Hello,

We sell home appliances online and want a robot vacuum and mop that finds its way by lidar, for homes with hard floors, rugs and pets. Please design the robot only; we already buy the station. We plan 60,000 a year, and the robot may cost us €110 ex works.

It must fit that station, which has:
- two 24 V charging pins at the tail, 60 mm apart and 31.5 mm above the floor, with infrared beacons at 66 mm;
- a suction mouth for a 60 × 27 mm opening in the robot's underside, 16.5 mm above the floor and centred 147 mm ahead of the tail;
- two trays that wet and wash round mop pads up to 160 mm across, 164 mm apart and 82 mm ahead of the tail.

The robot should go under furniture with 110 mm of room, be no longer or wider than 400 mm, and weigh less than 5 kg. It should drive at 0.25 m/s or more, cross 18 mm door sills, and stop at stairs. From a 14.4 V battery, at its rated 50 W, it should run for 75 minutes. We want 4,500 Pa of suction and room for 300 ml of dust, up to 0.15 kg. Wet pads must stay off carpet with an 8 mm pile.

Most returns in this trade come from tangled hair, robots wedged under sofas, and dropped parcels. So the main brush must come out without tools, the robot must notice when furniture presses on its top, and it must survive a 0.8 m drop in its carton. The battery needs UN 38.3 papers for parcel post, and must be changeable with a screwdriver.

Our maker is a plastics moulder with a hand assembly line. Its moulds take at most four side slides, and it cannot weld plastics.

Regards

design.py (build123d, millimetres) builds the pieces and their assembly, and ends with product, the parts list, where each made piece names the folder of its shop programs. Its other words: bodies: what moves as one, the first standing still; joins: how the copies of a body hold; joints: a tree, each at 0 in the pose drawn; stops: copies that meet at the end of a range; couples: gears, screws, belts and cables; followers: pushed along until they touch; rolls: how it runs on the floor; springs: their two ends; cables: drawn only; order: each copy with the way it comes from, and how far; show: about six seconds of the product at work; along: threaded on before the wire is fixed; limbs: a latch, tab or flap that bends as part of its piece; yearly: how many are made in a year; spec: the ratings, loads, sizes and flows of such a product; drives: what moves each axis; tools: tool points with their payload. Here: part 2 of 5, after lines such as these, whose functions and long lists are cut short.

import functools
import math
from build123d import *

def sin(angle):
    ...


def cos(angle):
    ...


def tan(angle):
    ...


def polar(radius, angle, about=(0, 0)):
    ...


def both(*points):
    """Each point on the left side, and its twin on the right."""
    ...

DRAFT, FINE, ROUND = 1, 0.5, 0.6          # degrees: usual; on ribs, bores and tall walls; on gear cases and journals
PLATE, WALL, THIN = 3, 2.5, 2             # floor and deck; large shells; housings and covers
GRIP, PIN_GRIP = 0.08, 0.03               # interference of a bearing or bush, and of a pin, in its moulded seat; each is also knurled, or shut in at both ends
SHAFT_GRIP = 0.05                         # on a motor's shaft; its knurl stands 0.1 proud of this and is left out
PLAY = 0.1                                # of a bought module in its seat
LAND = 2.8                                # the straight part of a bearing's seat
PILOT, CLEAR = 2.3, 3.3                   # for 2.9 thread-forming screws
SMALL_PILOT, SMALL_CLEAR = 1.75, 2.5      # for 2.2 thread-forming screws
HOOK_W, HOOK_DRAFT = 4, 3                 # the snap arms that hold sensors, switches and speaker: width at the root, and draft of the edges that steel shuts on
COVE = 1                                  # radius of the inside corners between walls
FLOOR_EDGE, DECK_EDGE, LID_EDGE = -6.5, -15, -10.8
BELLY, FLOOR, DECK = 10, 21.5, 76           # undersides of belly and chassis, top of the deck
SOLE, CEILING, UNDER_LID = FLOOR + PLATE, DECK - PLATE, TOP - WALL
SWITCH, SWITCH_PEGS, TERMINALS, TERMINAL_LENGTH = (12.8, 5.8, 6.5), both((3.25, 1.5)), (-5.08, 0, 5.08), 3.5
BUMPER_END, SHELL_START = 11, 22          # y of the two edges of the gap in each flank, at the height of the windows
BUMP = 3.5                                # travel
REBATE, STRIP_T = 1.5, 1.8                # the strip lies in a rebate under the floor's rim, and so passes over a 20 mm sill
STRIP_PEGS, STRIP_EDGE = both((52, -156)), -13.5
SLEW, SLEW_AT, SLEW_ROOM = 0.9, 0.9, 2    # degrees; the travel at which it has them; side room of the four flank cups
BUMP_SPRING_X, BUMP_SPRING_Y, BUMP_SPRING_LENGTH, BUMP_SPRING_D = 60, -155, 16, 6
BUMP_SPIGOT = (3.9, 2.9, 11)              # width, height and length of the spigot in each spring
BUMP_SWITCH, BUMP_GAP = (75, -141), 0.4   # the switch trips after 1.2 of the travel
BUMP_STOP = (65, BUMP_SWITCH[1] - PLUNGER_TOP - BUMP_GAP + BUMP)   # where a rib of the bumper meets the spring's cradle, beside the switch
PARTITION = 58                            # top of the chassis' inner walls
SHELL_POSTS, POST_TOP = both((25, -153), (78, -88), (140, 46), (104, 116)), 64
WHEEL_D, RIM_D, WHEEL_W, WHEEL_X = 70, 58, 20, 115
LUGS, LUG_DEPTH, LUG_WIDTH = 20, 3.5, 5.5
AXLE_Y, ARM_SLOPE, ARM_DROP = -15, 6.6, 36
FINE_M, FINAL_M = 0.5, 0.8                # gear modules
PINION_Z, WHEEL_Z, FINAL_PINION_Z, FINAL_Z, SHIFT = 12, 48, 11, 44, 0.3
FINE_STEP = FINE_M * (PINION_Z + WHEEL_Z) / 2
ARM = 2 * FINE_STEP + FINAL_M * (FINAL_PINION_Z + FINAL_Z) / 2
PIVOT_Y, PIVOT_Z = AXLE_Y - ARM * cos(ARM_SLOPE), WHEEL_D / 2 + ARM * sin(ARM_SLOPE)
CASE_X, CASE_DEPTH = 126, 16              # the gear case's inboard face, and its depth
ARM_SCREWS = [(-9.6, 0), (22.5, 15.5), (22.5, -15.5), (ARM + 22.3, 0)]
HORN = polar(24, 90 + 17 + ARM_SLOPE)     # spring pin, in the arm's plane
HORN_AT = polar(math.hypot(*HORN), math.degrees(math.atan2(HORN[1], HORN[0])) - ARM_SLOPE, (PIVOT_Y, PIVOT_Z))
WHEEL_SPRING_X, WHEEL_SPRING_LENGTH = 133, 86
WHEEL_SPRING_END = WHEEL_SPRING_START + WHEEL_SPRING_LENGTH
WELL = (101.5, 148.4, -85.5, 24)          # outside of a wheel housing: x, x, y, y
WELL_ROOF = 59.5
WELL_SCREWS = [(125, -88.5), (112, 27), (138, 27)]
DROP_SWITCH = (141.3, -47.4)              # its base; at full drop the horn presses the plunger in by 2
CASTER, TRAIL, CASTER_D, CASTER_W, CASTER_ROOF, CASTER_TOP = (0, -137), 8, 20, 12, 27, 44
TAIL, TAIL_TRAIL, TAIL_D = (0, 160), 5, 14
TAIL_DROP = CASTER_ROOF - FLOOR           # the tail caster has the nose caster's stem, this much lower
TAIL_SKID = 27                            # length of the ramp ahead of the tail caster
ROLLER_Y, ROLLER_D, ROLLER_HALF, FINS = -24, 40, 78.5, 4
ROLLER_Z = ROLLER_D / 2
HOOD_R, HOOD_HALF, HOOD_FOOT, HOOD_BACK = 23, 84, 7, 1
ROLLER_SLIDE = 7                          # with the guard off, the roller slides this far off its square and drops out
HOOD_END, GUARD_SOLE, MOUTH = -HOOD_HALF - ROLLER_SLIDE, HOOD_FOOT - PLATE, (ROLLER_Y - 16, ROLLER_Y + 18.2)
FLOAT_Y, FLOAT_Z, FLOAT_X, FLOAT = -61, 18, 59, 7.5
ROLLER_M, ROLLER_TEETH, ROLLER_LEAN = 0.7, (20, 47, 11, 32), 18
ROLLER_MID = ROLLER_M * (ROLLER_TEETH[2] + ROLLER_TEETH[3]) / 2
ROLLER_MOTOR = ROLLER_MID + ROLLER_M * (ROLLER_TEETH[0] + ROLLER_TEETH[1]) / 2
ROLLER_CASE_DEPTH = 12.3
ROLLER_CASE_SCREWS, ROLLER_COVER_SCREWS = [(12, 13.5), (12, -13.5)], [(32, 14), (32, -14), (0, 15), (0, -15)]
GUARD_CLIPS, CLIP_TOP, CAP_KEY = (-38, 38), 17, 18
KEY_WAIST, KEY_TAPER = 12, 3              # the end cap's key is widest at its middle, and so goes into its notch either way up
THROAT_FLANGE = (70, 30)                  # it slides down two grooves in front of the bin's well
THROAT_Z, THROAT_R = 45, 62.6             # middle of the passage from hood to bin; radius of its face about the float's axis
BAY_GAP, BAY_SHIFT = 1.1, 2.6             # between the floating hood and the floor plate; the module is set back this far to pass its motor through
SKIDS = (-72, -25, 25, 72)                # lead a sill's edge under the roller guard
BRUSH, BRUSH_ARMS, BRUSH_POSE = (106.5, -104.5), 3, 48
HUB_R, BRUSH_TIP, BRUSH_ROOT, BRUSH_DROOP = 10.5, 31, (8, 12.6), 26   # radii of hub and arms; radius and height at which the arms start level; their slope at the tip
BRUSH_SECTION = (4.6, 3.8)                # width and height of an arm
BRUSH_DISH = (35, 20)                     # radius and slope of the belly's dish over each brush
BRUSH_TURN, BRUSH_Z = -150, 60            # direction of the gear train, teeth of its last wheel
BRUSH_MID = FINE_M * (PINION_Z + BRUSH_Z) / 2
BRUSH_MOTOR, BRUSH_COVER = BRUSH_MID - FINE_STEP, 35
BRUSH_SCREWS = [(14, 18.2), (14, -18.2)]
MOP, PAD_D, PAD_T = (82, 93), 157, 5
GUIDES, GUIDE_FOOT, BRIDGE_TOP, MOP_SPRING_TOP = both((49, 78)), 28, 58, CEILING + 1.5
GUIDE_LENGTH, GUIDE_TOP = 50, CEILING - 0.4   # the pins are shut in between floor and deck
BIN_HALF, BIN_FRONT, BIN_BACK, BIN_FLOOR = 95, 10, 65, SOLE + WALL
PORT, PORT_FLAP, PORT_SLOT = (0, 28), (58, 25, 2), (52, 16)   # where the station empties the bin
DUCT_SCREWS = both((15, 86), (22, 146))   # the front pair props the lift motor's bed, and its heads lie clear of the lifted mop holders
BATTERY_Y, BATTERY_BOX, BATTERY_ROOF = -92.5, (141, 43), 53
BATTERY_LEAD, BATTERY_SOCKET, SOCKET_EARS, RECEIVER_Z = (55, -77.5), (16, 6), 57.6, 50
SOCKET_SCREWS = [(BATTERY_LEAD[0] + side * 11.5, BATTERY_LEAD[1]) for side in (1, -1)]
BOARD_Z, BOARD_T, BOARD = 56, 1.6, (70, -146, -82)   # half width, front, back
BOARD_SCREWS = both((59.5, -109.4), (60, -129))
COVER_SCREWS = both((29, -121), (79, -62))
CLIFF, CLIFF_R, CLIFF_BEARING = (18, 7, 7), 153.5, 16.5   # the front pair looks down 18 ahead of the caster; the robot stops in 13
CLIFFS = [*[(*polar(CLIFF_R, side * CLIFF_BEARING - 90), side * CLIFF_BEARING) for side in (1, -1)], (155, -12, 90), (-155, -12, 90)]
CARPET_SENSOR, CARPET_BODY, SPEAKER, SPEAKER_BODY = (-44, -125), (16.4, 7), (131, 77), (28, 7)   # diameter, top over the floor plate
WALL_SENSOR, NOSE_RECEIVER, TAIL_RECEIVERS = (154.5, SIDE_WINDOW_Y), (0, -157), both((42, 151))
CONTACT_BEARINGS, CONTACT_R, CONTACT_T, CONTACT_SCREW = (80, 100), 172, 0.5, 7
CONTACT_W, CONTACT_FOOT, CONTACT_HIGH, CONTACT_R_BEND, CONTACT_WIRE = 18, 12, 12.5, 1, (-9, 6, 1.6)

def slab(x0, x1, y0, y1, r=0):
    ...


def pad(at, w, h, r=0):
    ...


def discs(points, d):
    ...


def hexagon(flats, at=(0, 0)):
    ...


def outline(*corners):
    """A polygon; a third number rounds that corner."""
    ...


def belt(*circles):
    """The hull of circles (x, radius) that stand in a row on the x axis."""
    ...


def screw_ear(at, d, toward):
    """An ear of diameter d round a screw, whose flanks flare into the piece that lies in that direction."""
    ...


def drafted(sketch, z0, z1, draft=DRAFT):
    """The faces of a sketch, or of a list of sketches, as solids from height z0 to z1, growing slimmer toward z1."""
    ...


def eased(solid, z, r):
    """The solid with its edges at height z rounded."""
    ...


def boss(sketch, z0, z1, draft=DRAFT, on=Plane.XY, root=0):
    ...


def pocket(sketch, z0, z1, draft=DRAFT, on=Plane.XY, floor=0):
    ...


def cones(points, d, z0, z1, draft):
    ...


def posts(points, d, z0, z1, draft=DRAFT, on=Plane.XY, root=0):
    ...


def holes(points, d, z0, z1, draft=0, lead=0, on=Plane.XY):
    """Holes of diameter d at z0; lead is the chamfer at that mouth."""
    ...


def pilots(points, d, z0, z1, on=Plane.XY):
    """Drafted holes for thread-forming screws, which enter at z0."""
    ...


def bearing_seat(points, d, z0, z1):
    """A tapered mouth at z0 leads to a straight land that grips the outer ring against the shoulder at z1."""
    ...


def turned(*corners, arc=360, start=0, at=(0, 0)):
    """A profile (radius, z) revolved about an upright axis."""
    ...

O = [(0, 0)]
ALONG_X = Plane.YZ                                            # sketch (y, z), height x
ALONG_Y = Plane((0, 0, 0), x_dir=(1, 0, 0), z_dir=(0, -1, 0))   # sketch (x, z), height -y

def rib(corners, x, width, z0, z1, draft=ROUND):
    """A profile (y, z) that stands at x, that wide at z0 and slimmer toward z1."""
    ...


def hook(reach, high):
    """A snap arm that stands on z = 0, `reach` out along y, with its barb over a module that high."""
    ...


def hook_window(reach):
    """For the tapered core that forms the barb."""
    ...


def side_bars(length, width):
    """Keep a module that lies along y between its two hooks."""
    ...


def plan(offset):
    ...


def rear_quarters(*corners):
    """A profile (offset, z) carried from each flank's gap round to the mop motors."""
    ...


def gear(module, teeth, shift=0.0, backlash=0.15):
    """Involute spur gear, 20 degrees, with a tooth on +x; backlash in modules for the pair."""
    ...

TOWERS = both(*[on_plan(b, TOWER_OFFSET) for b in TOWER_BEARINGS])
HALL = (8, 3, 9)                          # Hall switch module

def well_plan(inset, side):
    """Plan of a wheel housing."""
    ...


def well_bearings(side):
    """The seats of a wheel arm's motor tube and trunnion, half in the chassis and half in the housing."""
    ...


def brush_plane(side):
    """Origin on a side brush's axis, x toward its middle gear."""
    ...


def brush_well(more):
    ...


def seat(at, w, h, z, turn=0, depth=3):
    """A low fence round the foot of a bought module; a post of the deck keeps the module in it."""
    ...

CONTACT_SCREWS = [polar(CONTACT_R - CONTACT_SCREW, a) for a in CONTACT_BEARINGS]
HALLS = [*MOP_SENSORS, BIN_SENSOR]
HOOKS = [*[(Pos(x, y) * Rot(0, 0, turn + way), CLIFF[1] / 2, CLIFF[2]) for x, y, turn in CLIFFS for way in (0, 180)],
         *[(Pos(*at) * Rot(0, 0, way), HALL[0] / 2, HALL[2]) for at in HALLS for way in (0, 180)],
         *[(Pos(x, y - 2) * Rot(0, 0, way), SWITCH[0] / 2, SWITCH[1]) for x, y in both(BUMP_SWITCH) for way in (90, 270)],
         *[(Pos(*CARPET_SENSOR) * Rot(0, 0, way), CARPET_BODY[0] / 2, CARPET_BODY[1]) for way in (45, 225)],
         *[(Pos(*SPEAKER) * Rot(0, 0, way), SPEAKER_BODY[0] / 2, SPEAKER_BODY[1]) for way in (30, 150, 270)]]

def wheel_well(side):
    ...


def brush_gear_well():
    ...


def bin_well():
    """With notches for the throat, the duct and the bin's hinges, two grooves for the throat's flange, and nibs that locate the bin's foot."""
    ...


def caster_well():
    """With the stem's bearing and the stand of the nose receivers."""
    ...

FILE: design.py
def battery_box():
    """With the main board's bosses, and a window for the socket that the pack plugs into as it is pushed home."""
    with BuildPart() as p:
        boss(pad((0, BATTERY_Y), *BATTERY_BOX, 4), SOLE, BATTERY_ROOF, root=COVE)
        posts(BOARD_SCREWS[:2], 5.4, BATTERY_ROOF, BOARD_Z)
        posts(BOARD_SCREWS[2:], 7, SOLE, BOARD_Z)
        pocket(pad(BATTERY_LEAD, BATTERY_SOCKET[0] + 2 * PLAY, BATTERY_SOCKET[1] + 2 * PLAY), BATTERY_ROOF, BATTERY_ROOF - THIN, 0)
        posts(SOCKET_SCREWS, 5, BATTERY_ROOF, SOCKET_EARS)
        holes(SOCKET_SCREWS, SMALL_PILOT, SOCKET_EARS, BATTERY_ROOF - 1.1, lead=0.3)
    return p.part


def floor_fittings():
    """Features that stand on the floor plate or hang under it."""
    spring_end = BUMP_SPRING_Y + BUMP_SPRING_LENGTH
    with BuildPart() as p:
        # tub wall round the rear quarters, partitions, and the wall of the roller's bay; the harness runs over them
        add(rear_quarters((-3.3, SOLE), (-3.75, CEILING - 1), (-6.05, CEILING - 1), (-6.5, SOLE + COVE), (-6.5 - COVE, SOLE)))
        for side in (1, -1):
            for shape in (slab(110.2, 113, 55, 128.6), slab(112, 160.5, 55.4, 58.2), slab(112, 137, 96.6, 99.4)):
                boss(shape if side > 0 else shape.mirror(Plane.YZ), SOLE, PARTITION, FINE, root=COVE)
        boss(slab(-76.5, 76.5, -59, -56.6), SOLE, SOLE + 16, FINE, root=COVE)
        # posts for the upper shell, bosses for bottom cover, tail caster, contacts and mop guides
        posts(SHELL_POSTS, 10.8, SOLE, POST_TOP)
        holes(SHELL_POSTS, CLEAR, POST_TOP, POST_TOP - 5)
        posts(COVER_SCREWS, 6.4, SOLE, SOLE + 7)
        posts([TAIL], 9.6, SOLE, CASTER_TOP - TAIL_DROP)
        posts(CONTACT_SCREWS, 5, FLOOR, FLOOR - 4)
        posts(GUIDES, 9.6, SOLE, GUIDE_FOOT)
        # collar of the emptying port, upper halves of the roller's trunnion seats
        boss([pad(PORT, PORT_FLAP[0] + 6, PORT_FLAP[1] + 6, 4)], FLOOR, FLOOR - 5, root=COVE)
        boss([pad(at, 3.6, 9.4) for at in both((FLOAT_X, FLOAT_Y))], FLOOR, FLOAT_Z)
        holes([(FLOAT_Y, FLOAT_Z)], 5.4, -FLOAT_X - 3, FLOAT_X + 3, on=ALONG_X)
        # skid that leads a sill's edge under the cup of the tail fork
        heel, foot = -TAIL_FORK[1] - 0.8, TAIL_D - 1
        add(Pos(*TAIL) * rib([(heel - TAIL_SKID, FLOOR), (heel - 3.7, foot), (heel - 0.1, foot), (heel, FLOOR)], 0, 2, FLOOR, 0))
        # cradles of the bumper springs, whose thick outer walls stop the bumper; pegs of the bumper switches
        boss([slab(side * (BUMP_SPRING_X - 4.6), side * (BUMP_STOP[0] + 1), BUMP_STOP[1], spring_end + 1.6) for side in (1, -1)], SOLE, SOLE + 7, FINE)
        pocket([slab(x - 3.2, x + 3.2, y - 12, y + 0.03) for x, y in both((BUMP_SPRING_X, spring_end))], SOLE + 7, SOLE, FINE)
        posts(both(*[(BUMP_SWITCH[0] + x, BUMP_SWITCH[1] - y) for x, y in SWITCH_PEGS]), 2 - PLAY, SOLE, SOLE + 3, 0)
        # seats of the speaker and the sensors
        boss(discs([SPEAKER], 24) - discs([SPEAKER], 21), SOLE, SOLE + 1, 0)
        boss([Pos(*at) * bar for at in HALLS for bar in side_bars(*HALL[:2])], SOLE, SOLE + 3, 0)
        add([seat(WALL_SENSOR, 7, 12, SOLE), *[Pos(0, 0, SOLE) * place * hook(reach, high) for place, reach, high in HOOKS]])
    return p.part


def roller_bay():
    """The opening follows the floating hood, its chimney, clips and gear case so closely that dirt stays out of the body."""
    front, back = ROLLER_Y - HOOD_R - 0.2 - BAY_GAP, ROLLER_Y + HOOD_R + BAY_GAP
    return (slab(HOOD_END - BAY_GAP - 0.2, HOOD_HALF + BAY_GAP, front, back, 1) + slab(GUARD_CLIPS[0] - 6, GUARD_CLIPS[1] + 6, ROLLER_Y, HOOD_BACK + 1.4, 1)
            + slab(HOOD_HALF - BAY_GAP, WELL[0] - 0.6, front - 1.2, back - 6, 1) + [pad((x, front), 10, 4.6, 1) for x in GUARD_CLIPS])


def spring_spigots():
    """They reach through most of each bumper spring, so that it cannot leave its cradle; the core forms their undersides through the floor."""
    (w, h, length), end = BUMP_SPIGOT, BUMP_SPRING_Y + BUMP_SPRING_LENGTH
    low, tip = SOLE + (BUMP_SPRING_D - h) / 2, end - length
    places = both((BUMP_SPRING_X, 0))
    pocket([slab(x - w / 2 - 0.6, x + w / 2 + 0.6, tip - 0.8, end + 0.4) for x, y in places], FLOOR, low, 3)
    for x, y in places:
        add(Pos(0, end) * rib([(0.6, low), (-length, low), (0.2 - length, low + h - 1), (1.5 - length, low + h), (0.6, low + h)], x, w, low, low + h))


def make_chassis():
    with BuildPart() as p:
        # floor plate, with the openings for the mops, the bumper's cups and pegs, the floor sensors and the hooks' barbs
        boss(plan(FLOOR_EDGE) + (plan(-2.8) & slab(-180, 180, SHELL_START + 6, 180)), FLOOR, SOLE, 0)
        pocket([discs(both(MOP), 24), discs(DUCT_SCREWS, SMALL_CLEAR),
                discs([SPEAKER, *[polar(7, 60 * k, SPEAKER) for k in range(6)]], 3),
                *[slab(x - 4.05 - room, x + 4.05 + room, y - 25, y + 4.06 + BUMP, 4.05) for (x, y), room in zip(TOWERS, [0.25] * 2 + [SLEW_ROOM] * 4)],
                *[slab(x - 2.5, x + 2.5, y - 2.02, y + 2.02 + BUMP, 2) for x, y in STRIP_PEGS],
                *[Pos(x, y) * Rot(0, 0, turn) * pad((0, 0), CLIFF[0] + 2 * PLAY, CLIFF[1] + 2 * PLAY, 0.3) for x, y, turn in CLIFFS],
                *[place * hook_window(reach) for place, reach, high in HOOKS[2 * len(CLIFFS):]]], FLOOR, SOLE, 0)
        pocket(plan(0) - plan(STRIP_EDGE - BUMP - 0.3) & slab(-180, 180, -180, -49), FLOOR, FLOOR + REBATE, 0)
        holes([CARPET_SENSOR], 14.2, SOLE, FLOOR)
        gear_well = brush_gear_well()
        add([wheel_well(1), wheel_well(-1), brush_plane(1) * gear_well, brush_plane(-1) * gear_well, bin_well(), caster_well(), battery_box(), floor_fittings()])
        spring_spigots()
        # the rooms that are cored from below
        pocket(roller_bay(), FLOOR, SOLE + COVE + 0.2, 0)
        pocket([well_plan(THIN, 1), well_plan(THIN, -1)], FLOOR, PIVOT_Z, FINE)
        pocket(pad((0, BATTERY_Y), BATTERY_BOX[0] - 2 * THIN, BATTERY_BOX[1] - 2 * THIN, 2), FLOOR, BATTERY_ROOF - THIN, floor=COVE)
        pocket(pad(PORT, PORT_FLAP[0] + 2, PORT_FLAP[1] + 2, 2), FLOOR - 5, SOLE)
        pocket(pad(NOSE_RECEIVER, 35, 7, 1.4), FLOOR, CASTER_ROOF, floor=COVE)
        add([eased(cones([CASTER], 39, FLOOR, CASTER_ROOF, DRAFT)[0], CASTER_ROOF, COVE), *cones(SHELL_POSTS, 7.4, FLOOR, POST_TOP - THIN, DRAFT),
             *cones(BOARD_SCREWS[2:], 3.8, FLOOR, BOARD_Z - 7.5, FINE), *cones(both(*WELL_SCREWS), 3.6, FLOOR, PIVOT_Z - 9.5, DRAFT)], mode=Mode.SUBTRACT)
        # the board's screws end in blind holes, clear of the battery
        posts(BOARD_SCREWS[:2], 4.4, BATTERY_ROOF - THIN, BOARD_Z - 6.5, 0)
        holes(BOARD_SCREWS[:2], SMALL_PILOT, BOARD_Z, BOARD_Z - 5.5, lead=0.3)
        holes(BOARD_SCREWS[2:], SMALL_PILOT, BOARD_Z, BOARD_Z - 8, lead=0.3)
        # bushes of the side brushes, seats of their gear pins and of the mop guides, pilot holes
        holes(both(BRUSH), 8.6, BRUSH_GEAR, BRUSH_HUB, lead=0.3)
        holes(both(BRUSH), BRUSH_BUSH[1] - GRIP, BRUSH_HUB + 0.5, BRUSH_HUB + 0.5 + BRUSH_BUSH[2], lead=0.4)
        holes(both(polar(BRUSH_MID, BRUSH_TURN, BRUSH)), 2 - PIN_GRIP, SOLE + 0.8, SOLE - 1.8, lead=0.3)
        holes(GUIDES, 5 - PIN_GRIP, GUIDE_FOOT, GUIDE_TOP - GUIDE_LENGTH, lead=0.4)
        pilots(COVER_SCREWS, PILOT, FLOOR, SOLE + 7)
        holes([TAIL], STEM_D + 0.2, FLOOR, CASTER_TOP - TAIL_DROP, lead=0.4)
        holes(CONTACT_SCREWS, SMALL_PILOT, SOLE, FLOOR - 4, lead=0.3)
    return p.part


def make_bottom_cover():
    """The belly: a shallow dish with a 35 degree ramp all round its front, for door sills, and a hollow over each side brush."""
    def dish(inset, top):
        ramp = lambda z: 155 - inset / sin(35) - (FLOOR - z) / tan(35)
        bowl = turned((0, BELLY + inset), (ramp(BELLY + inset), BELLY + inset), (ramp(top - 1.2), top - 1.2), (ramp(top - 1.2) + 0.1, top), (0, top))
        edge = outline((170, -170), (170, -87 - inset), (99 - inset, -87 - inset, 3 + inset), (99 - inset, -53.5 - 0.7 * inset, 5 - inset),
                       (-99 + inset, -53.5 - 0.7 * inset, 5 - inset), (-99 + inset, -87 - inset, 3 + inset), (-170, -87 - inset), (-170, -170))
        reach, slope = BRUSH_DISH[0] + inset / sin(BRUSH_DISH[1]), tan(BRUSH_DISH[1])
        hollows = [turned((0, BELLY - 1), (reach + 1 / slope, BELLY - 1), (5, BELLY + (reach - 5) * slope), (0, BELLY + (reach - 5) * slope), at=at, start=-90) for at in both(BRUSH)]
        return (bowl & drafted(edge, top, BELLY - 1, 2)[0]).cut(*hollows)

    with BuildPart() as p:
        add(dish(0, FLOOR))
        add(dish(PLATE, FLOOR + 2), mode=Mode.SUBTRACT)
        # counterbored screw cups
        posts(COVER_SCREWS, 9.8, BELLY + PLATE, FLOOR)
        holes(COVER_SCREWS, 6.4, BELLY, FLOOR - THIN, DRAFT)
        holes(COVER_SCREWS, CLEAR, FLOOR, FLOOR - THIN)
        for x in SKIDS:
            add(rib([(-76, BELLY), (-56, GUARD_SOLE + 1), (-54.5, GUARD_SOLE + 1), (-54.3, BELLY)], x, 2, BELLY, 0))
        # fence round the battery
        boss(pad((0, BATTERY_Y), BATTERY_BOX[0] - 3, BATTERY_BOX[1] - 2, 1.6), BELLY + PLATE, BELLY + 6, 0)
        pocket(pad((0, BATTERY_Y), BATTERY_BOX[0] - 6, BATTERY_BOX[1] - 5), BELLY + PLATE, BELLY + 6, 0)
        # lower halves of the roller's trunnion seats, and notches for its arms
        for x, y in both((FLOAT_X, FLOAT_Y)):
            boss(pad((x, y), 3.6, 9.4), BELLY + PLATE, FLOAT_Z)
            holes([(y, FLOAT_Z)], 5.4, x - 3, x + 3, on=ALONG_X)
            arm = x - math.copysign(3.7, x)
            pocket(slab(arm - 2.7, arm + 2.7, y + 4.5, y + 10), FLOOR, FLOAT_Z - 5, HOOK_DRAFT)
        # openings for caster, side brushes and floor sensors, and for the driver of the shell's four front screws
        holes(SHELL_POSTS[:4], 7.4, BELLY, FLOOR, DRAFT)
        holes([CASTER], 40, BELLY, FLOOR, DRAFT)
        holes(both(BRUSH), 19, BELLY, FLOOR, DRAFT)
        holes([CARPET_SENSOR], 15, BELLY, FLOOR, DRAFT)
        for x, y, turn in CLIFFS[:2]:
            pocket(Pos(x, y) * Rot(0, 0, turn) * pad((0, 0), CLIFF[0] + 1.4, CLIFF[1] + 1.4, 0.7), BELLY, FLOOR)
    return p.part


def make_charge_contact():
    """Bent strip: the face on x = 0 looks out through the tail, the foot is screwed to the chassis."""
    with BuildPart() as p:
        with BuildSketch(Plane.XZ):
            with BuildLine():
                FilletPolyline((-CONTACT_FOOT, CONTACT_T / 2), (-CONTACT_T / 2, CONTACT_T / 2), (-CONTACT_T / 2, CONTACT_HIGH), radius=CONTACT_R_BEND + CONTACT_T / 2)
            trace(line_width=CONTACT_T)
        extrude(amount=CONTACT_W / 2, both=True)
        holes([(-CONTACT_SCREW, 0)], SMALL_CLEAR, 0, CONTACT_T)
        holes([CONTACT_WIRE[:2]], CONTACT_WIRE[2], 0, CONTACT_T)
    return p.part


# top, radius, trail and wheel diameter
NOSE_FORK, TAIL_FORK = (CASTER_ROOF - 1.2, 18.5, TRAIL, CASTER_D), (FLOOR - 1.2, 14.5, TAIL_TRAIL, TAIL_D)
CASTER_AXLE, FORK_WALL = (3, 16), 1.8
FORK_MOUTH = 2.85                         # the neck that the axle snaps through


def fork(top, r, trail, d):
    """A shallow cup with a hub for the stem. Its cheeks are ramps that ride up a sill; the axle snaps into them, and is prised out to clear the hair."""
    rim, low, under, (axle, length) = d + 0.4, d / 2 - 4.5, top - FORK_WALL, CASTER_AXLE
    end = math.sqrt((r - 0.3) ** 2 - (CASTER_W / 2 + 3.3) ** 2)
    toe = trail - math.sqrt(low * (d - low))   # the ramp ends on the wheel's tread, and so hands the sill's edge over below the axle
    cheek = [(-end - 0.05, under + 0.3), (-end, rim), (toe, low), (trail + 4, low), (end, rim), (end + 0.05, under + 0.3)]
    mouth = outline(*[(trail + side * w, z) for side, w, z in ((1, FORK_MOUTH / 2, d / 2), (1, FORK_MOUTH / 2 + 0.02, d / 2 - 1.5), (1, axle / 2 + 0.6, low - 1),
                                                               (-1, axle / 2 + 0.6, low - 1), (-1, FORK_MOUTH / 2 + 0.02, d / 2 - 1.5), (-1, FORK_MOUTH / 2, d / 2))])
    with BuildPart() as p:
        add(turned((0, top), (r - 0.1, top, 1.5), (r + 0.05, rim), (r - 1.65, rim), (r - 1.75, under), (0, under)))
        for side in (1, -1):
            add(rib(cheek, side * (CASTER_W / 2 + 1.8), 3, under + 0.3, 0))
        posts(O, 9, under, rim)
        holes(O, STEM_D, top, rim, lead=0.3)
        add(ALONG_X * drafted(discs([(trail, d / 2)], axle + 0.04) + mouth, -length / 2 - 0.4, length / 2 + 0.4, 0)[0]
            & drafted(slab(-length / 2 - 0.25, length / 2 + 0.25, -r, r), 0, d, FINE)[0], mode=Mode.SUBTRACT)
    return p.part


def make_caster_fork():
    return fork(*NOSE_FORK)


def make_tail_fork():
    return fork(*TAIL_FORK)


STEM_D, STEM_COLLAR, STEM_GROOVE, STEM_GROOVE_W = 5, 8, 3.2, 0.7
STEM_FOOT, STEM_GROOVE_Z, STEM_TOP = CASTER_D + 0.8, CASTER_TOP + 0.2, CASTER_TOP + 2.6


def stem_profile():
    r, seat, collar = STEM_D / 2, (STEM_D + GRIP) / 2, CASTER_ROOF - 1.2
    return [(0, STEM_FOOT), (r - 0.3, STEM_FOOT), (seat, STEM_FOOT + 0.5), (seat, collar), (STEM_COLLAR / 2, collar), (STEM_COLLAR / 2, CASTER_ROOF),
            (r, CASTER_ROOF), (r, STEM_TOP - 0.4), (r - 0.4, STEM_TOP), (0, STEM_TOP)]


def make_caster_stem():
    """Its knurled foot is pressed into the fork up to the collar; the groove takes a DIN 6799 clip."""
    with BuildPart() as p:
        add(turned(*stem_profile()))
        pocket(discs(O, STEM_COLLAR) - discs(O, STEM_GROOVE), STEM_GROOVE_Z, STEM_GROOVE_Z + STEM_GROOVE_W, 0)
    return p.part


def caster_wheel(d):
    r, w = d / 2, CASTER_W / 2
    with BuildPart() as p:
        half = [(r - 0.2, w, 1.5), (r - 2.4, w), (r - 2.5, 1), (3.3, 1), (3.2, w), (1.9, w), (1.6, w - 0.3)]
        add(turned((r, 0), *half, *[(c[0], -c[1], *c[2:]) for c in half[::-1]]))
    return p.part


def make_caster_wheel():
    return caster_wheel(CASTER_D)


def make_tail_wheel():
    return caster_wheel(TAIL_D)


# ---------------------------------------------------------------- drive wheels
# The arm's pieces have their origin on the pivot: x runs to the axle, z outboard from the gear case's face.

AXLE_BUSH = (6, 9, 4)                        # ISO 2795 sintered bush
GEAR_1, GEAR_2, GEAR_3 = 2.7, 6.6, 10.3      # where the three wheels begin
MOTOR_SCREWS = [(0, 8), (0, -8)]             # M2.5 at 16, the face of 365, 385 and 390 motors
MOTOR_NOSE = 10.1                            # takes their 10 mm bearing boss
FLAT_MOTOR_SCREWS = [(0, 8.5), (0, -8.5)]    # M2.5 at 17, the face of the 500 motor


HORN_ROOT = (13.5, 5.5)                      # where the horn's root circle stands, and its radius
HORN_FLANK = math.degrees(math.asin((HORN_ROOT[1] - 3.5) / (math.hypot(*HORN) - HORN_ROOT[0])))
HORN_FACING = math.degrees(math.atan2(HORN[1], HORN[0])) - ARM_SLOPE - ARM_DROP - 90 + HORN_FLANK
HORN_STOP = (HORN_ROOT[1] + HORN_ROOT[0] * sin(HORN_FLANK) - (WELL_ROOF - PIVOT_Z) * sin(HORN_FACING)) / cos(HORN_FACING)


def arm_plan(inset):
    return belt((0, 15.8 - inset), (ARM, 21.2 - inset))


def make_left_arm_case():
    with BuildPart() as p:
        boss(arm_plan(0), CASE_DEPTH, 0, ROUND)
        posts(ARM_SCREWS, 4.8, CASE_DEPTH, 0, ROUND)
        # horn with the spring's pin
        lean = math.degrees(math.atan2(HORN[1], HORN[0]))
        boss(Rot(0, 0, lean) * belt(HORN_ROOT, (math.hypot(*HORN), 3.5)), CASE_DEPTH, CASE_DEPTH - 3.8, ROUND)
        hook = WHEEL_SPRING_X - CASE_X
        posts([HORN], 6.5, CASE_DEPTH - 3.8, hook + 1, 2)
        posts([HORN], 4.1, hook + 1, hook - 2.5, ROUND)
        holes([HORN], 3, CASE_DEPTH, hook + 3, 2)
        # tube round the motor: the arm's inboard journal
        posts(O, 31.1, 0, WELL[0] - CASE_X - 1, ROUND)
        # three ribs along it end 0.3 from the well's wall, and stop the arm inboard
        boss([Rot(0, 0, a) * slab(14, 18.3, -1.3, 1.3) for a in (60, 255, 310)], CASE_DEPTH, WELL[0] + THIN + 0.45 - CASE_X, ROUND)
        holes(O, 28.35, WELL[0] - CASE_X - 1, 0, ROUND, lead=0.3)
        pocket(arm_plan(1.8), CASE_DEPTH, THIN, floor=COVE)
        posts(ARM_SCREWS[:3], 4.4, CASE_DEPTH, THIN, -ROUND)
        pilots(ARM_SCREWS, SMALL_PILOT, CASE_DEPTH, THIN)
        holes(O, MOTOR_NOSE, 0, THIN)
        holes(MOTOR_SCREWS, 2.7, 0, THIN)
        # pins of the two middle gears, seat of the 688 bearing
        for k, top in ((1, GEAR_1 - 0.2), (2, GEAR_2 - 0.2)):
            posts([(k * FINE_STEP, 0)], 4.6, THIN, top, 2)
            holes([(k * FINE_STEP, 0)], 2 - PIN_GRIP / 2, top, 0.9, lead=0.25)
        posts([(ARM, 0)], 19.8, THIN, 6.1, 2, root=COVE)
        bearing_seat([(ARM, 0)], 16, 6.1, 1)
        holes([(ARM, 0)], 13, 0, 1)
    return p.part


def make_right_arm_case():
    with BuildPart() as p:
        add(make_left_arm_case())
        mirror(about=Plane.XZ, mode=Mode.REPLACE)
    return p.part

def make_arm_cover():
    top, wall = CASE_DEPTH + THIN, WELL[1] - THIN - CASE_X
    with BuildPart() as p:
        boss(arm_plan(0.9) + discs(ARM_SCREWS, 4.8), CASE_DEPTH, top, 0)
        # locating lip, trunnion, bush and pin bosses
        boss((arm_plan(1.95) - arm_plan(3)) & (slab(-6, 4, -20, 20) + slab(30, 38, -25, 25)), CASE_DEPTH, CASE_DEPTH - 1.5, 0)
        posts(O, 11, top, wall - 0.4, 0)
        posts(O, 8, wall - 0.4, wall + 2.4, 0)
        holes(O, 4.6, CASE_DEPTH, wall + 1, DRAFT)
        posts([(ARM, 0)], 13, CASE_DEPTH, top - AXLE_BUSH[2], 0)
        posts([(ARM, 0)], 13, top, top + 1, 0)
        bearing_seat([(ARM, 0)], AXLE_BUSH[1], top - AXLE_BUSH[2], top)
        holes([(ARM, 0)], AXLE_BUSH[0] + 1, top, top + 1)
        posts([(FINE_STEP, 0)], 4.6, CASE_DEPTH, GEAR_1 + 7.4, FINE)
        holes([(FINE_STEP, 0)], 2.05, GEAR_1 + 7.4, top - 0.9, lead=0.3)
        # the second pin stands deep in the case; its end lies in a slot, which takes up the scatter of both mouldings
        slot = belt((2 * FINE_STEP - 0.3, 1.05), (2 * FINE_STEP + 0.3, 1.05))
        pocket(slot, CASE_DEPTH, top - 0.9, 0)
        pocket(slot, CASE_DEPTH + 0.3, CASE_DEPTH, -45)
        holes(ARM_SCREWS, SMALL_CLEAR, CASE_DEPTH, top)
    return p.part


def pinion(module, teeth, shift, width, bore):
    """Pressed on a motor's knurled shaft."""
    with BuildPart() as p:
        boss(gear(module, teeth, shift), 0, width, 0)
        holes(O, bore - SHAFT_GRIP, 0, width, lead=0.25)
    return p.part


def make_wheel_pinion():
    return pinion(FINE_M, PINION_Z, SHIFT, 4, 2.3)


def make_brush_pinion():
    return pinion(FINE_M, PINION_Z, SHIFT, 4, 2)


def cluster(wheel, small, length):
    """A wheel 3 wide with the next stage's pinion on it; runs on a 2 mm pin."""
    with BuildPart() as p:
        boss(wheel, 0, 3, 0)
        boss(small, 3, length, 0)
        holes(O, 2.15, 0, length, lead=0.2)
    return p.part


def make_first_gear():
    return cluster(gear(FINE_M, WHEEL_Z, -SHIFT), gear(FINE_M, PINION_Z, SHIFT), 7.2)


def make_second_gear():
    return cluster(gear(FINE_M, WHEEL_Z, -SHIFT), gear(FINAL_M, FINAL_PINION_Z, SHIFT), CASE_DEPTH - GEAR_2 - 0.2)


AXLE_END, AXLE_HEX, AXLE_SEAT, AXLE_COLLAR, AXLE_NECK = WHEEL_X + THIN - CASE_X, 6.6, 7, (6, 7.2), 13.6
AXLE_JOURNALS = [(8.005, 0.5, AXLE_COLLAR[0]), (AXLE_BUSH[0] - 0.03, AXLE_NECK, CASE_DEPTH + THIN)]   # diameter, from, to: k5 in the 688, f7 in the bush
AXLE_THREAD, AXLE_DRILLED = 7.5, 9.5         # depths for the hub's M3 screw


def axle_profile(stock=0):
    """From the hexagon's shoulder outboard; stock is left on the journals for grinding."""
    (big, start, collar), (small, neck, end), seat = *AXLE_JOURNALS, (AXLE_SEAT + GRIP) / 2
    big, small = big / 2 + stock, small / 2 + stock
    return [(big - 0.15, start), (big, start + 0.4), (big, collar), (5, collar), (5, AXLE_COLLAR[1]), (seat, AXLE_COLLAR[1]), (seat, neck - 0.5), (seat - 0.3, neck),
            (small, neck), (small, end - 0.4), (small - 0.4, end), (0, end)]


def make_wheel_axle():
    """Steel: a hexagon for the hub, the seat of the 688, a collar, a knurled seat for the gear, and the journal."""
    start = AXLE_JOURNALS[0][1]
    with BuildPart() as p:
        add(turned((0, start), *axle_profile()))
        boss(hexagon(AXLE_HEX), start, AXLE_END, 0)
        add(turned((0, AXLE_END), (1.5, AXLE_END), (1.5, AXLE_END + AXLE_THREAD), (1.25, AXLE_END + AXLE_THREAD), (1.25, AXLE_END + AXLE_DRILLED),
                   (0, AXLE_END + AXLE_DRILLED + 1.25 / tan(59))), mode=Mode.SUBTRACT)
    return p.part


AXLE_GATE = (6.6, 0)                         # a pad beside the gear's hub takes the gate, clear of the axle's collar


def make_axle_gear():
    top = CASE_DEPTH - 0.4
    with BuildPart() as p:
        boss(gear(FINAL_M, FINAL_Z, -SHIFT), GEAR_3, top, 0)
        pocket(discs(O, 28), top, top - 3, 0)
        posts(O, 12, top - 3, AXLE_NECK, 0)
        posts(O, 12, GEAR_3, AXLE_COLLAR[1], FINE)
        posts([AXLE_GATE], 2.6, GEAR_3, AXLE_COLLAR[1], FINE)
        holes(O, AXLE_SEAT, AXLE_COLLAR[1], AXLE_NECK, lead=0.4)
    return p.part


def make_wheel_hub():
    """z = 0 is the middle of the tread; the hexagon looks outboard."""
    r, w, nose = RIM_D / 2, WHEEL_W / 2, CASE_X - WHEEL_X - 0.6
    with BuildPart() as p:
        add(turned((0, 0), (r - 2.2, 0, COVE), (r - 2, -w), (r - 0.2, -w), (r, 0), (r - 0.2, w), (r - 2, w), (r - 2.2, THIN, COVE), (5.7, THIN, COVE), (5.5, nose), (0, nose)))
        for k in range(6):
            boss(Rot(0, 0, 60 * k + 30) * slab(5, r - 1.5, -0.7, 0.7), THIN, w - 2, FINE)
        pocket(hexagon(AXLE_HEX + 0.2), nose, THIN, FINE)
        pocket(hexagon(AXLE_HEX + 1), nose, nose - 0.45, 45)
        holes(O, CLEAR, 0, THIN)
    return p.part


def make_tyre():
    """Deep lugs right across the tread hook the edge of a sill."""
    r, w, base = WHEEL_D / 2, WHEEL_W / 2, WHEEL_D / 2 - LUG_DEPTH
    with BuildPart() as p:
        add(turned((RIM_D / 2, 0), (RIM_D / 2 - 0.2, -w), (base - 0.15, -w), (base, 0), (base - 0.15, w), (RIM_D / 2 - 0.2, w)))
        for side in (1, -1):
            lug = turned((base - 1, 0), (r, 0), (r - 0.15, side * (w - 1)), (r - 1, side * w), (base - 1, side * w)) & drafted(slab(0, r + 2, -LUG_WIDTH / 2, LUG_WIDTH / 2), 0, side * w)[0]
            add([Rot(0, 0, 360 * k / LUGS) * lug for k in range(LUGS)])
    return p.part


def make_left_wheel_housing():
    x0, hump = WELL[0], WHEEL_X + WHEEL_W / 2 + 3.6
    axle = [(AXLE_Y, WHEEL_D / 2)]
    arch = lambda d, a, b: ALONG_X * cones(axle, d, x0 - 2, hump + 2, 0)[0] & drafted(slab(a, b, AXLE_Y - 45, AXLE_Y + 45), WELL_ROOF - 3, CEILING + 1, FINE)[0]
    with BuildPart() as p:
        boss(well_plan(0, 1), PIVOT_Z, WELL_ROOF, FINE)
        add(arch(WHEEL_D + 6.4, x0 + 0.4, hump))
        boss([screw_ear((x, y), 7, math.copysign(90, -y)) for x, y in WELL_SCREWS], PIVOT_Z, PIVOT_Z + THIN, 0)
        pocket(well_plan(THIN, 1), PIVOT_Z, WELL_ROOF - THIN, FINE, floor=0.4)
        room = arch(WHEEL_D + 2.6, x0 + 2.3, hump - 1.9)
        add(room.fillet(0.8, room.edges().filter_by(GeomType.ELLIPSE)), mode=Mode.SUBTRACT)
        holes(WELL_SCREWS, CLEAR, PIVOT_Z, PIVOT_Z + THIN)
        well_bearings(1)
        # slot for the horn, whose ends stop the arm
        pocket(slab(hump + 1, CASE_X + CASE_DEPTH + 0.6, PIVOT_Y - 12.5, PIVOT_Y + HORN_STOP), WELL_ROOF, WELL_ROOF - THIN, 0)
        # rib that the gear case bears on under the robot's weight
        boss(slab(hump + 1, WELL[1] - 1, AXLE_Y - 1.2, AXLE_Y + 1.2), WELL_ROOF - THIN, WHEEL_D / 2 + 21.2, 0)
        # eye for the spring's rear hook, cored from below, and the seat of the drop switch, open for its terminals
        x, bar = WHEEL_SPRING_X, WHEEL_SPRING_END - 0.95
        boss(slab(x - 3.2, x + 3.2, bar - 2.6, bar + 5.4), WELL_ROOF, HORN_AT[1] + 1.5)
        pocket(slab(x - 1.3, x + 1.3, bar - 5, bar + 1), WELL_ROOF - THIN, HORN_AT[1] - 1.5)
        pocket(slab(x - 1.3, x + 1.3, bar - 0.13, bar + 3.4), WELL_ROOF - THIN, HORN_AT[1] + 2)
        add(seat((DROP_SWITCH[0], DROP_SWITCH[1] - SWITCH[2] / 2), *SWITCH[1:], WELL_ROOF, depth=2.4))
        pocket(pad(DROP_SWITCH, 3, 4), WELL_ROOF + 3, WELL_ROOF, 0)
    return p.part


def make_right_wheel_housing():
    with BuildPart() as p:
        add(make_left_wheel_housing())
        mirror(about=Plane.YZ, mode=Mode.REPLACE)
    return p.part


# ---------------------------------------------------------------- roller
# The gear case's pieces have their origin on the roller's axis: x runs to the motor, z outward from the hood's end.

ROLLER_PLANE = Plane((HOOD_HALF, ROLLER_Y, ROLLER_Z), x_dir=(0, -sin(ROLLER_LEAN), cos(ROLLER_LEAN)), z_dir=(1, 0, 0))
THROAT_Y = BIN_FRONT - 3.8 + (THROAT_Z - SOLE) * tan(FINE)
THROAT = Plane((0, THROAT_Y, THROAT_Z), x_dir=(-1, 0, 0), z_dir=(0, cos(FINE), -sin(FINE)))   # the outside of the bin's well, z toward the bin
BIN_FACE = Plane((0, BIN_FRONT + (DECK - THROAT_Z) * tan(DRAFT), THROAT_Z), x_dir=(-1, 0, 0), z_dir=(0, cos(DRAFT), sin(DRAFT)))   # the bin's front, z inward


def drum(r):
    """A cylinder about the float's axis."""
    return ALONG_X * Pos(FLOAT_Y, FLOAT_Z) * Rot(0, 0, 180) * cones(O, 2 * r, -80, 80, 0)[0]


@functools.cache
def hood_body():
    def vault(r, x0, x1, foot):
        section = discs([(ROLLER_Y, ROLLER_Z)], 2 * r) & slab(-99, 99, ROLLER_Z, 99)
        section += outline((ROLLER_Y - r, ROLLER_Z), (ROLLER_Y - r - 0.25, foot), (ROLLER_Y + r + 0.25, foot), (ROLLER_Y + r, ROLLER_Z))
        return ALONG_X * drafted(section, x0, x1, 0)[0] & drafted(slab(x0, x1, -99, 99), foot, 50, FINE)[0]

    def chimney(inset, r):
        """Its back is curved about the float's axis, and so keeps its distance from the throat as the hood rises."""
        box = drafted(slab(-31 + inset, 31 - inset, HOOD_BACK - 21 + inset, HOOD_BACK - inset, r), HOOD_FOOT, THROAT_Z + 11 - inset)[0]
        return box - (drafted(slab(-40, 40, ROLLER_Y, 20), FLOAT_Z, DECK, 0)[0] - drum(THROAT_R - inset))

    with BuildPart() as p:
        add(vault(HOOD_R, HOOD_END - 0.3, HOOD_HALF + 0.5, HOOD_FOOT))
        add(chimney(0, 2))
        fillet(p.edges(Select.NEW).filter_by_position(Axis.Z, HOOD_FOOT + 1, DECK), COVE)
        for side in (1, -1):
            # float arms with trunnions; their tails stop under the chassis, once the seats' play has let the roller sink 1 below the floor
            x, root = side * (FLOAT_X - 3.7), ROLLER_Y - HOOD_R
            add(rib([(root + 1, HOOD_FOOT), (root - 1, HOOD_FOOT), (root - 3, FLOAT_Z - 4), (FLOAT_Y + 5, FLOAT_Z), (FLOAT_Y - 8, FLOAT_Z), (FLOAT_Y - 7.8, FLOOR),
                     (FLOAT_Y - 6, FLOOR), (FLOAT_Y - 3, FLOOR - 0.8), (root + 1, FLOOR - 2.4)], x, 3.5, HOOD_FOOT, FLOOR + 1))
            add(rib([(root - 2, FLOAT_Z), (root - 2, FLOAT_Z - 3.5), (FLOAT_Y - 3, FLOAT_Z - 3), (FLOAT_Y - 7, FLOAT_Z)], x, 2, FLOAT_Z, HOOD_FOOT))
            posts([(FLOAT_Y, FLOAT_Z)], 5, x - side * 2.2, side * (FLOAT_X + 2.5), 0, on=ALONG_X)
        # lugs that stop the float's rise, and ledges for the guard's hooks and latches
        for x, y in both((24, HOOD_BACK)):
            boss(slab(x - 1, x + 1, y - 1, y + 5), HOOD_FOOT, FLOAT_Z + (FLOOR - FLOAT_Z - (y + 4.9 - FLOAT_Y) * sin(FLOAT)) / cos(FLOAT))
        for x in GUARD_CLIPS:
            for way in (1, -1):
                boss(slab(x - 5, x + 5, ROLLER_Y + way * (HOOD_R - 1), ROLLER_Y + way * (HOOD_R + 1.3)), HOOD_FOOT, CLIP_TOP, FINE)
        room = vault(HOOD_R - THIN, HOOD_END + THIN - 0.3, HOOD_HALF - 4.15, HOOD_FOOT - 1)
        add(room.fillet(0.8, room.edges().filter_by_position(Axis.Z, HOOD_FOOT, DECK).filter_by(Axis.X, reverse=True)), mode=Mode.SUBTRACT)
        add(eased(chimney(THIN, 1.2), THROAT_Z + 11 - THIN, 0.8), mode=Mode.SUBTRACT)
        # notch for the end cap, whose key bears on its roof
        mouth = KEY_WAIST + 0.35 + 2 * (ROLLER_Z - HOOD_FOOT) * tan(KEY_TAPER)
        pocket(pad((HOOD_END + 1, ROLLER_Y), 8, mouth), HOOD_FOOT, ROLLER_Z + CAP_KEY / 2, KEY_TAPER)
    return p.part


def hood_slides():
    """One forms the face, pilot and screw holes for the gear case, the other the throat."""
    with BuildPart() as end:
        boss(slab(ROLLER_Y - 30, ROLLER_Y + 30, HOOD_FOOT - 6, 50), HOOD_HALF + 30, HOOD_HALF, 3, on=ALONG_X)
        posts(O, 19.8, 0, -6, FINE, on=ROLLER_PLANE)
        posts(ROLLER_CASE_SCREWS, SMALL_PILOT, 0, -6, 0, on=ROLLER_PLANE)
    throat = ALONG_Y * drafted(pad((0, THROAT_Z - 2), 54, 13, 3), -HOOD_BACK - 30, -HOOD_BACK + 14)[0]
    return end.part, throat


def make_roller_hood():
    with BuildPart() as p:
        add(hood_body())
        add(hood_slides(), mode=Mode.SUBTRACT)
    return p.part


MOUTH_SLOPE = 20
# The scraper is moulded onto the guard: its foot fills a rebate under the rear bar, and runs up through eight countersunk holes.
SCRAPER_HALF, SCRAPER_BACK, SCRAPER_TOP = ROLLER_HALF - 3, MOUTH[1] + 3.6, GUARD_SOLE + 1.2
SCRAPER_KEYS, SCRAPER_KEY = both(*[(x, MOUTH[1] + 2.5) for x in (10, 29, 50, 70)]), (2.8, 14)   # diameter at the top, and taper


def make_roller_guard():
    """The suction mouth. Two hooks hold it in front and two square-faced latches behind, which a finger frees by their tabs; a window under each barb lets it leave the mould."""
    reach, inside = HOOD_R + 1.4, HOOD_R - THIN
    front, back = ROLLER_Y - reach - 2.4, ROLLER_Y + reach + 1.3
    barb = [(0.3, CLIP_TOP + 2.8), (-1, CLIP_TOP + 0.7), (-1, CLIP_TOP + 0.05), (-0.05, CLIP_TOP + 0.05), (0.1, HOOD_FOOT)]
    stiff = [(2.2, HOOD_FOOT), (1.5, CLIP_TOP + 2.8), *barb]
    latch = [(1.3, HOOD_FOOT), (1.4, HOOD_FOOT + 3.6), (9, HOOD_FOOT + 3), (8.9, HOOD_FOOT + 4.6), (1.25, HOOD_FOOT + 5.4), (1.1, CLIP_TOP + 2.8), *barb]
    with BuildPart() as p:
        boss(slab(HOOD_END - 0.3, HOOD_HALF - 0.3, front, back, 3), HOOD_FOOT, GUARD_SOLE, 0)
        # the front bar is a ramp, which lifts the hood onto a rug
        pocket(outline((front - 1, HOOD_FOOT - 1.3), (front + 8, GUARD_SOLE), (front + 8, 0), (front - 1, 0)), HOOD_END - 1, HOOD_HALF + 1, 0, on=ALONG_X)
        pocket(slab(-ROLLER_HALF - 0.5, ROLLER_HALF + 0.5, *MOUTH, 2), HOOD_FOOT, GUARD_SOLE, MOUTH_SLOPE)
        pocket(slab(-SCRAPER_HALF, SCRAPER_HALF, MOUTH[1] - 3, SCRAPER_BACK), GUARD_SOLE, SCRAPER_TOP, 0)
        holes(SCRAPER_KEYS, SCRAPER_KEY[0], HOOD_FOOT, SCRAPER_TOP, SCRAPER_KEY[1])
        # saddle under the end cap's key, whose tip keeps the roller on its square; nibs that stop the guard in the hood's corners
        boss([slab(HOOD_END, HOOD_END + THIN, ROLLER_Y - 5.8, ROLLER_Y + 5.8), slab(HOOD_END + 1, -HOOD_HALF + THIN + 0.1, ROLLER_Y - 1.2, ROLLER_Y + 1.2)],
             HOOD_FOOT, ROLLER_Z - CAP_KEY / 2 - 0.1, FINE)
        boss([pad((x, ROLLER_Y + way * (inside - 1)), 2, 2, 0.7) for x in (HOOD_END + THIN + 0.9, HOOD_HALF - 5.4) for way in (1, -1)], HOOD_FOOT, HOOD_FOOT + 2.5, 3)
        for x in GUARD_CLIPS:
            for way, clip in ((-1, stiff), (1, latch)):
                add(rib([(ROLLER_Y + way * (reach + u), z) for u, z in clip], x, 8, HOOD_FOOT, FLOOR, HOOK_DRAFT))
                pocket(slab(x - 4.5, x + 4.5, ROLLER_Y + way * (reach + 0.1), ROLLER_Y + way * (reach - 2)), HOOD_FOOT, GUARD_SOLE - 1, 0)
    return p.part


def make_scraper_lip():
    """A soft blade that carries the mouth's rear slope on to the floor. It shuts the mouth behind and leads the dirt up into the hood."""
    slope = lambda z, behind=0: (MOUTH[1] - (HOOD_FOOT - z) * tan(MOUTH_SLOPE) + behind, z)
    section = outline(slope(SCRAPER_TOP), slope(0.05), slope(0.05, 0.9), (*slope(GUARD_SOLE, 1.4), 0.6), (SCRAPER_BACK, GUARD_SOLE), (SCRAPER_BACK, SCRAPER_TOP))
    with BuildPart() as p:
        boss(section, -SCRAPER_HALF, SCRAPER_HALF, 0, on=ALONG_X)
        posts(SCRAPER_KEYS, SCRAPER_KEY[0], HOOD_FOOT, SCRAPER_TOP, SCRAPER_KEY[1])
    return p.part


def roller_case_plan(inset):
    return belt((0, 14.5 - inset), (ROLLER_MID, 20 - inset), (ROLLER_MOTOR, 14.5 - inset))


def make_roller_gear_case():
    with BuildPart() as p:
        boss(roller_case_plan(0), ROLLER_CASE_DEPTH, 0, ROUND)
        posts(ROLLER_COVER_SCREWS, 4.8, ROLLER_CASE_DEPTH, 0, ROUND)
        pocket(roller_case_plan(1.8), ROLLER_CASE_DEPTH, THIN, ROUND, floor=0.6)
        posts(ROLLER_COVER_SCREWS, 4.3, ROLLER_CASE_DEPTH, THIN, -ROUND)
        pilots(ROLLER_COVER_SCREWS, SMALL_PILOT, ROLLER_CASE_DEPTH, THIN)
        # spigot with the seat of the 688 bearing
        posts(O, 19.6, 0, -4.3, ROUND)
        bearing_seat(O, 16, THIN, -3)
        holes(O, 13, -3, -4.3, 3)
        holes(ROLLER_CASE_SCREWS, SMALL_CLEAR, 0, THIN)
        posts([(ROLLER_MID, 0)], 4.6, THIN, THIN + 0.3, 0)
        holes([(ROLLER_MID, 0)], 2 - PIN_GRIP, THIN + 0.3, 0.9, lead=0.25)
        holes([(ROLLER_MOTOR, 0)], MOTOR_NOSE, 0, THIN)
        holes([(ROLLER_MOTOR + x, y) for x, y in MOTOR_SCREWS], 2.7, 0, THIN)
    return p.part


def make_roller_gear_cover():
    top = ROLLER_CASE_DEPTH + THIN
    with BuildPart() as p:
        boss(roller_case_plan(0) + discs(ROLLER_COVER_SCREWS, 4.8), ROLLER_CASE_DEPTH, top, 0)
        boss((roller_case_plan(1.95) - roller_case_plan(3)) & (slab(-20, -7, -20, 20) + slab(ROLLER_MOTOR + 2, 70, -20, 20)), ROLLER_CASE_DEPTH, ROLLER_CASE_DEPTH - 1.5, 0)
        posts([(ROLLER_MID, 0)], 5, ROLLER_CASE_DEPTH, ROLLER_CASE_DEPTH - 0.6, 0)
        holes([(ROLLER_MID, 0)], 2.05, ROLLER_CASE_DEPTH - 0.6, top - 0.9, lead=0.3)
        holes(ROLLER_COVER_SCREWS, SMALL_CLEAR, ROLLER_CASE_DEPTH, top)
    return p.part


def make_roller_pinion():
    with BuildPart() as p:
        boss(gear(ROLLER_M, ROLLER_TEETH[0]), 0, 3.8, 0)
        posts(O, 6, 0, -3, 0)
        holes(O, 2.3 - SHAFT_GRIP, -3, 3.8, lead=0.25)
    return p.part


def make_roller_middle_gear():
    return cluster(gear(ROLLER_M, ROLLER_TEETH[1]), gear(ROLLER_M, ROLLER_TEETH[2], SHIFT), 9)


def make_roller_drive_gear():
    with BuildPart() as p:
        boss(gear(ROLLER_M, ROLLER_TEETH[3], -SHIFT), THIN + 0.6, 7.8, 0)
        pocket(discs(O, 16) - discs(O, 8), 7.8, 4.8, 0)
        posts(O, 10, THIN + 0.6, THIN, 0)
        posts(O, 8 + GRIP, THIN, -4.2, 0)
        # the square goes 6.5 into the roller
        boss(pad((0, 0), 5.6, 5.6), -4.2, -11.5, FINE)
        boss(pad((0, 0), 5.4, 5.4), -11.5, -12, 40)
        holes(O, 3, 7.8, -7.5, FINE)
    return p.part


CORE_R, CORE_TAPER = 9.6, 2 * ROLLER_HALF * tan(FINE)


def make_roller_core():
    """A tube along z, with the square drive socket at +z and the seat of a 688 bearing at -z."""
    h, r = ROLLER_HALF, CORE_R
    with BuildPart() as p:
        add(turned((0, h), (r, h), (r + CORE_TAPER, -h), (8.2, -h), (8 - GRIP / 2, -h + 5 - LAND), (8 - GRIP / 2, -h + 5), (7.4, -h + 5), (7.4 - CORE_TAPER + 0.1, h - 9.5), (0, h - 9.5)))
        pocket(pad((0, 0), 5.8, 5.8), h, h - 7.5, FINE)
        pocket(pad((0, 0), 6.6, 6.6), h, h - 0.45, 45)
        pocket(discs(O, 15.4) - discs(O, 11.6), h, h - 6)
    return p.part


FIN_TWIST = 30


def fin_turn(z):
    """The angle at which the first blade stands at z."""
    return 180 / FINS + FIN_TWIST * (abs(z) / (ROLLER_HALF - 0.5) - 0.5)


FIN_STATIONS = [k * (ROLLER_HALF - 0.5) / 2 for k in range(-2, 3)]


def make_roller_fins():
    """Soft sleeve with four V-shaped blades that gather dirt to the middle."""
    h, r, tip = ROLLER_HALF, CORE_R, ROLLER_D / 2 - 0.02
    blade = outline((r + 2, -1.1), (tip, -0.6), (tip, 0.6), (r + 2, 1.1)).face().outer_wire()
    vee = Solid.make_loft([Pos(0, 0, z) * Rot(0, 0, fin_turn(z)) * blade for z in FIN_STATIONS], ruled=True)
    with BuildPart() as p:
        add(turned((r, h), (r + 2.7, h), (r + 2.7, -h), (r + CORE_TAPER, -h)))
        add([Rot(0, 0, 360 * k / FINS) * vee for k in range(FINS)])
    return p.part


def make_roller_end_cap():
    """z = 0 lies against the roller's end; a flange keeps hair from the bearing, the key sits in the hood's notch."""
    out, lean = ROLLER_HALF - HOOD_HALF, 2 * (ROLLER_SLIDE + 1) * tan(FINE)
    waist, high = (KEY_WAIST + lean) / 2, (CAP_KEY + lean) / 2
    tip = waist - high * tan(KEY_TAPER)
    with BuildPart() as p:
        posts(O, 23, -0.8, out + THIN + 0.3, 0)
        boss(outline((waist, 0), (tip, high), (-tip, high), (-waist, 0), (-tip, -high), (tip, -high)), out + THIN + 0.3, out - ROLLER_SLIDE - 0.6, FINE)
        pocket(pad((0, 0), 7.5, CAP_KEY - 4, 1), out - ROLLER_SLIDE - 0.6, out + THIN + 0.3, FINE)
        posts(O, 10, -0.8, 0, 0)
        posts(O, 8 + GRIP, 0, 5, 0)
        holes(O, 7, out + THIN + 0.3, -2.4, DRAFT)
        holes(O, 4.4, -2.4, 3.4, DRAFT)
    return p.part


THROAT_SIZE, THROAT_LENGTH = (61, 22.5), 21
LIP_T, LIP_FLARE, LIP_BEND = 1, 35, 0.4      # the bin's two seals are thin flaring lips, drawn this far into its wall; it slides past them with under 10 N


def lip(w, h, r, z0, z1):
    boss(pad((0, 0), w + 2 * LIP_T, h + 2 * LIP_T, r + LIP_T), z0, z1, -LIP_FLARE)
    pocket(pad((0, 0), w, h, r), z0, z1, -LIP_FLARE)


def past_hood():
    """The room of the floating hood, 0.3 added, as the throat sees it."""
    return THROAT.to_local_coords(drum(THROAT_R + 0.3))


def make_throat():
    """A rubber nozzle whose mouth the hood slides past. Its flange sits in two grooves outside the bin's well, under two posts of the deck, and its lip reaches through the wall."""
    w, h = THROAT_SIZE
    with BuildPart() as p:
        boss(pad((0, 0), w, h, 6), 0, -THROAT_LENGTH)
        boss(pad((0, 0), *THROAT_FLANGE, 1), 0, -THIN, 0)
        pocket(pad((0, 0), w - 2 * THIN, h - 2 * THIN, 4), 0, -THROAT_LENGTH)
        lip(w - 2 * THIN, h - 2 * THIN, 4, 0, 6)
        add(past_hood(), mode=Mode.SUBTRACT)
        add(THROAT.to_local_coords(BIN_FACE * drafted(pad((0, 0), 90, 50), LIP_BEND, 5, 0)[0]), mode=Mode.SUBTRACT)
    return p.part


# ---------------------------------------------------------------- side brushes

BRUSH_GEAR, BRUSH_HUB = SOLE + 0.4, 17
BRUSH_SEAT = BRUSH_HUB - 6.7                 # of the screw that holds the brush on its square
BRUSH_SQUARE = BRUSH_HUB - 4.5               # its end stands 0.5 off the socket's floor, so that the hub seats on the shoulder
BRUSH_BUSH = (8, 11, 6)                      # sintered bush


def make_brush_gear_cover():
    top, motor = BRUSH_COVER + THIN, (BRUSH_MOTOR, 0)
    with BuildPart() as p:
        boss(brush_well(1.6) + [screw_ear((x, y), 5.2, math.copysign(90, -y)) for x, y in BRUSH_SCREWS], BRUSH_COVER, top, 0)
        boss((brush_well(-0.15) - brush_well(-1.3)) & slab(-20, 9, -20, 20), BRUSH_COVER, BRUSH_COVER - 1.5, 0)
        posts([(-6, 0)], 3, BRUSH_COVER, BRUSH_GEAR + 4.1)
        posts([(BRUSH_MID, 0)], 5, BRUSH_COVER, SOLE + 8.4, 0)
        holes([(BRUSH_MID, 0)], 2.05, SOLE + 8.4, top - 1, lead=0.3)
        holes([motor], 6.6, BRUSH_COVER, top)
        holes([(motor[0] + x, y) for x, y in FLAT_MOTOR_SCREWS], 2.7, BRUSH_COVER, top)
        holes(BRUSH_SCREWS, SMALL_CLEAR, BRUSH_COVER, top)
    return p.part


def make_brush_gear():
    top = BRUSH_GEAR + 3.8
    with BuildPart() as p:
        boss(gear(FINE_M, BRUSH_Z, -SHIFT), BRUSH_GEAR, top, 0)
        pocket(discs(O, 25) - discs(O, 16), top, top - 2, 0)
        posts(O, BRUSH_BUSH[0] - 0.05, BRUSH_GEAR, BRUSH_HUB, ROUND)
        boss(pad((0, 0), 5.2, 5.2, 0.5), BRUSH_HUB, BRUSH_SQUARE, FINE)
        holes(O, 4.2, top, BRUSH_HUB + 1.5, DRAFT)
        pilots(O, SMALL_PILOT, BRUSH_SQUARE, BRUSH_HUB + 1.5)
    return p.part


ARM_TURNS = [360 * k / BRUSH_ARMS for k in range(BRUSH_ARMS)]
ARM_BEND = (BRUSH_TIP - BRUSH_ROOT[0]) / sin(BRUSH_DROOP)   # radius of an arm's curve
HUB_FOOT, HUB_FLANGE = BRUSH_SEAT - 1.9, (8.4, 10.8, 12.4)  # underside of the hub; radius, underside and top of the flange that the soft ring grips
TUFT_D, TUFT_HELD, TUFT_END = 2, 10, (3, 0.8)               # diameter; degrees of the arm's curve that hold its root; width and height at its end
TUFT_STATIONS = [k / 5 for k in range(6)]


def along_arm(angle):
    """A section across the arm on +x, where it slopes down by that angle; y is up."""
    return Plane((BRUSH_ROOT[0] + ARM_BEND * sin(angle), 0, BRUSH_ROOT[1] - ARM_BEND * (1 - cos(angle))), x_dir=(0, 1, 0), z_dir=(cos(angle), 0, -sin(angle)))


def curved(section, start, end):
    """A sketch swept along the arm's curve between two slopes."""
    return Solid.revolve(along_arm(start) * section.face(), end - start, Axis((BRUSH_ROOT[0], 0, BRUSH_ROOT[1] - ARM_BEND), (0, 1, 0)))


def make_brush_hub():
    """The hard core, with the square socket and a notched flange."""
    r, low, high = HUB_FLANGE
    with BuildPart() as p:
        add(turned((2.7, HUB_FOOT), (4.7, HUB_FOOT), (4.8, low), (r, low), (r - 0.05, high), (5.4, high), (5.3, BRUSH_HUB), (0, BRUSH_HUB), (0, BRUSH_SEAT), (2.6, BRUSH_SEAT)))
        holes([polar(r, turn) for turn in ARM_TURNS], 4.4, high, low, DRAFT)
        pocket(pad((0, 0), 5.3, 5.3, 0.5), BRUSH_HUB, BRUSH_SQUARE - 0.5, FINE)
        holes(O, SMALL_CLEAR, BRUSH_SEAT, BRUSH_SQUARE)
    return p.part


def tuft_root():
    return curved(discs(O, TUFT_D), BRUSH_DROOP - TUFT_HELD, BRUSH_DROOP)


def make_side_brush():
    """A soft ring with three arms, moulded over the hub and over the roots of the tufts."""
    level, (w, h) = BRUSH_ROOT[1], BRUSH_SECTION
    arm = (curved(pad((0, 0), w, h, 1.2), 0, BRUSH_DROOP) & drafted(slab(0, BRUSH_TIP + 0.4, -w, w), 0, BRUSH_HUB, 3)[0]) - tuft_root()
    with BuildPart() as p:
        add(turned((4, HUB_FOOT + 0.5), (HUB_R - 0.1, HUB_FOOT + 0.5, 1.5), (HUB_R, level), (HUB_R - 0.1, level + 2.2, 1), (4, level + 2.2)))
        add([Rot(0, 0, turn) * arm for turn in ARM_TURNS])
        add(make_brush_hub(), mode=Mode.SUBTRACT)
    return p.part
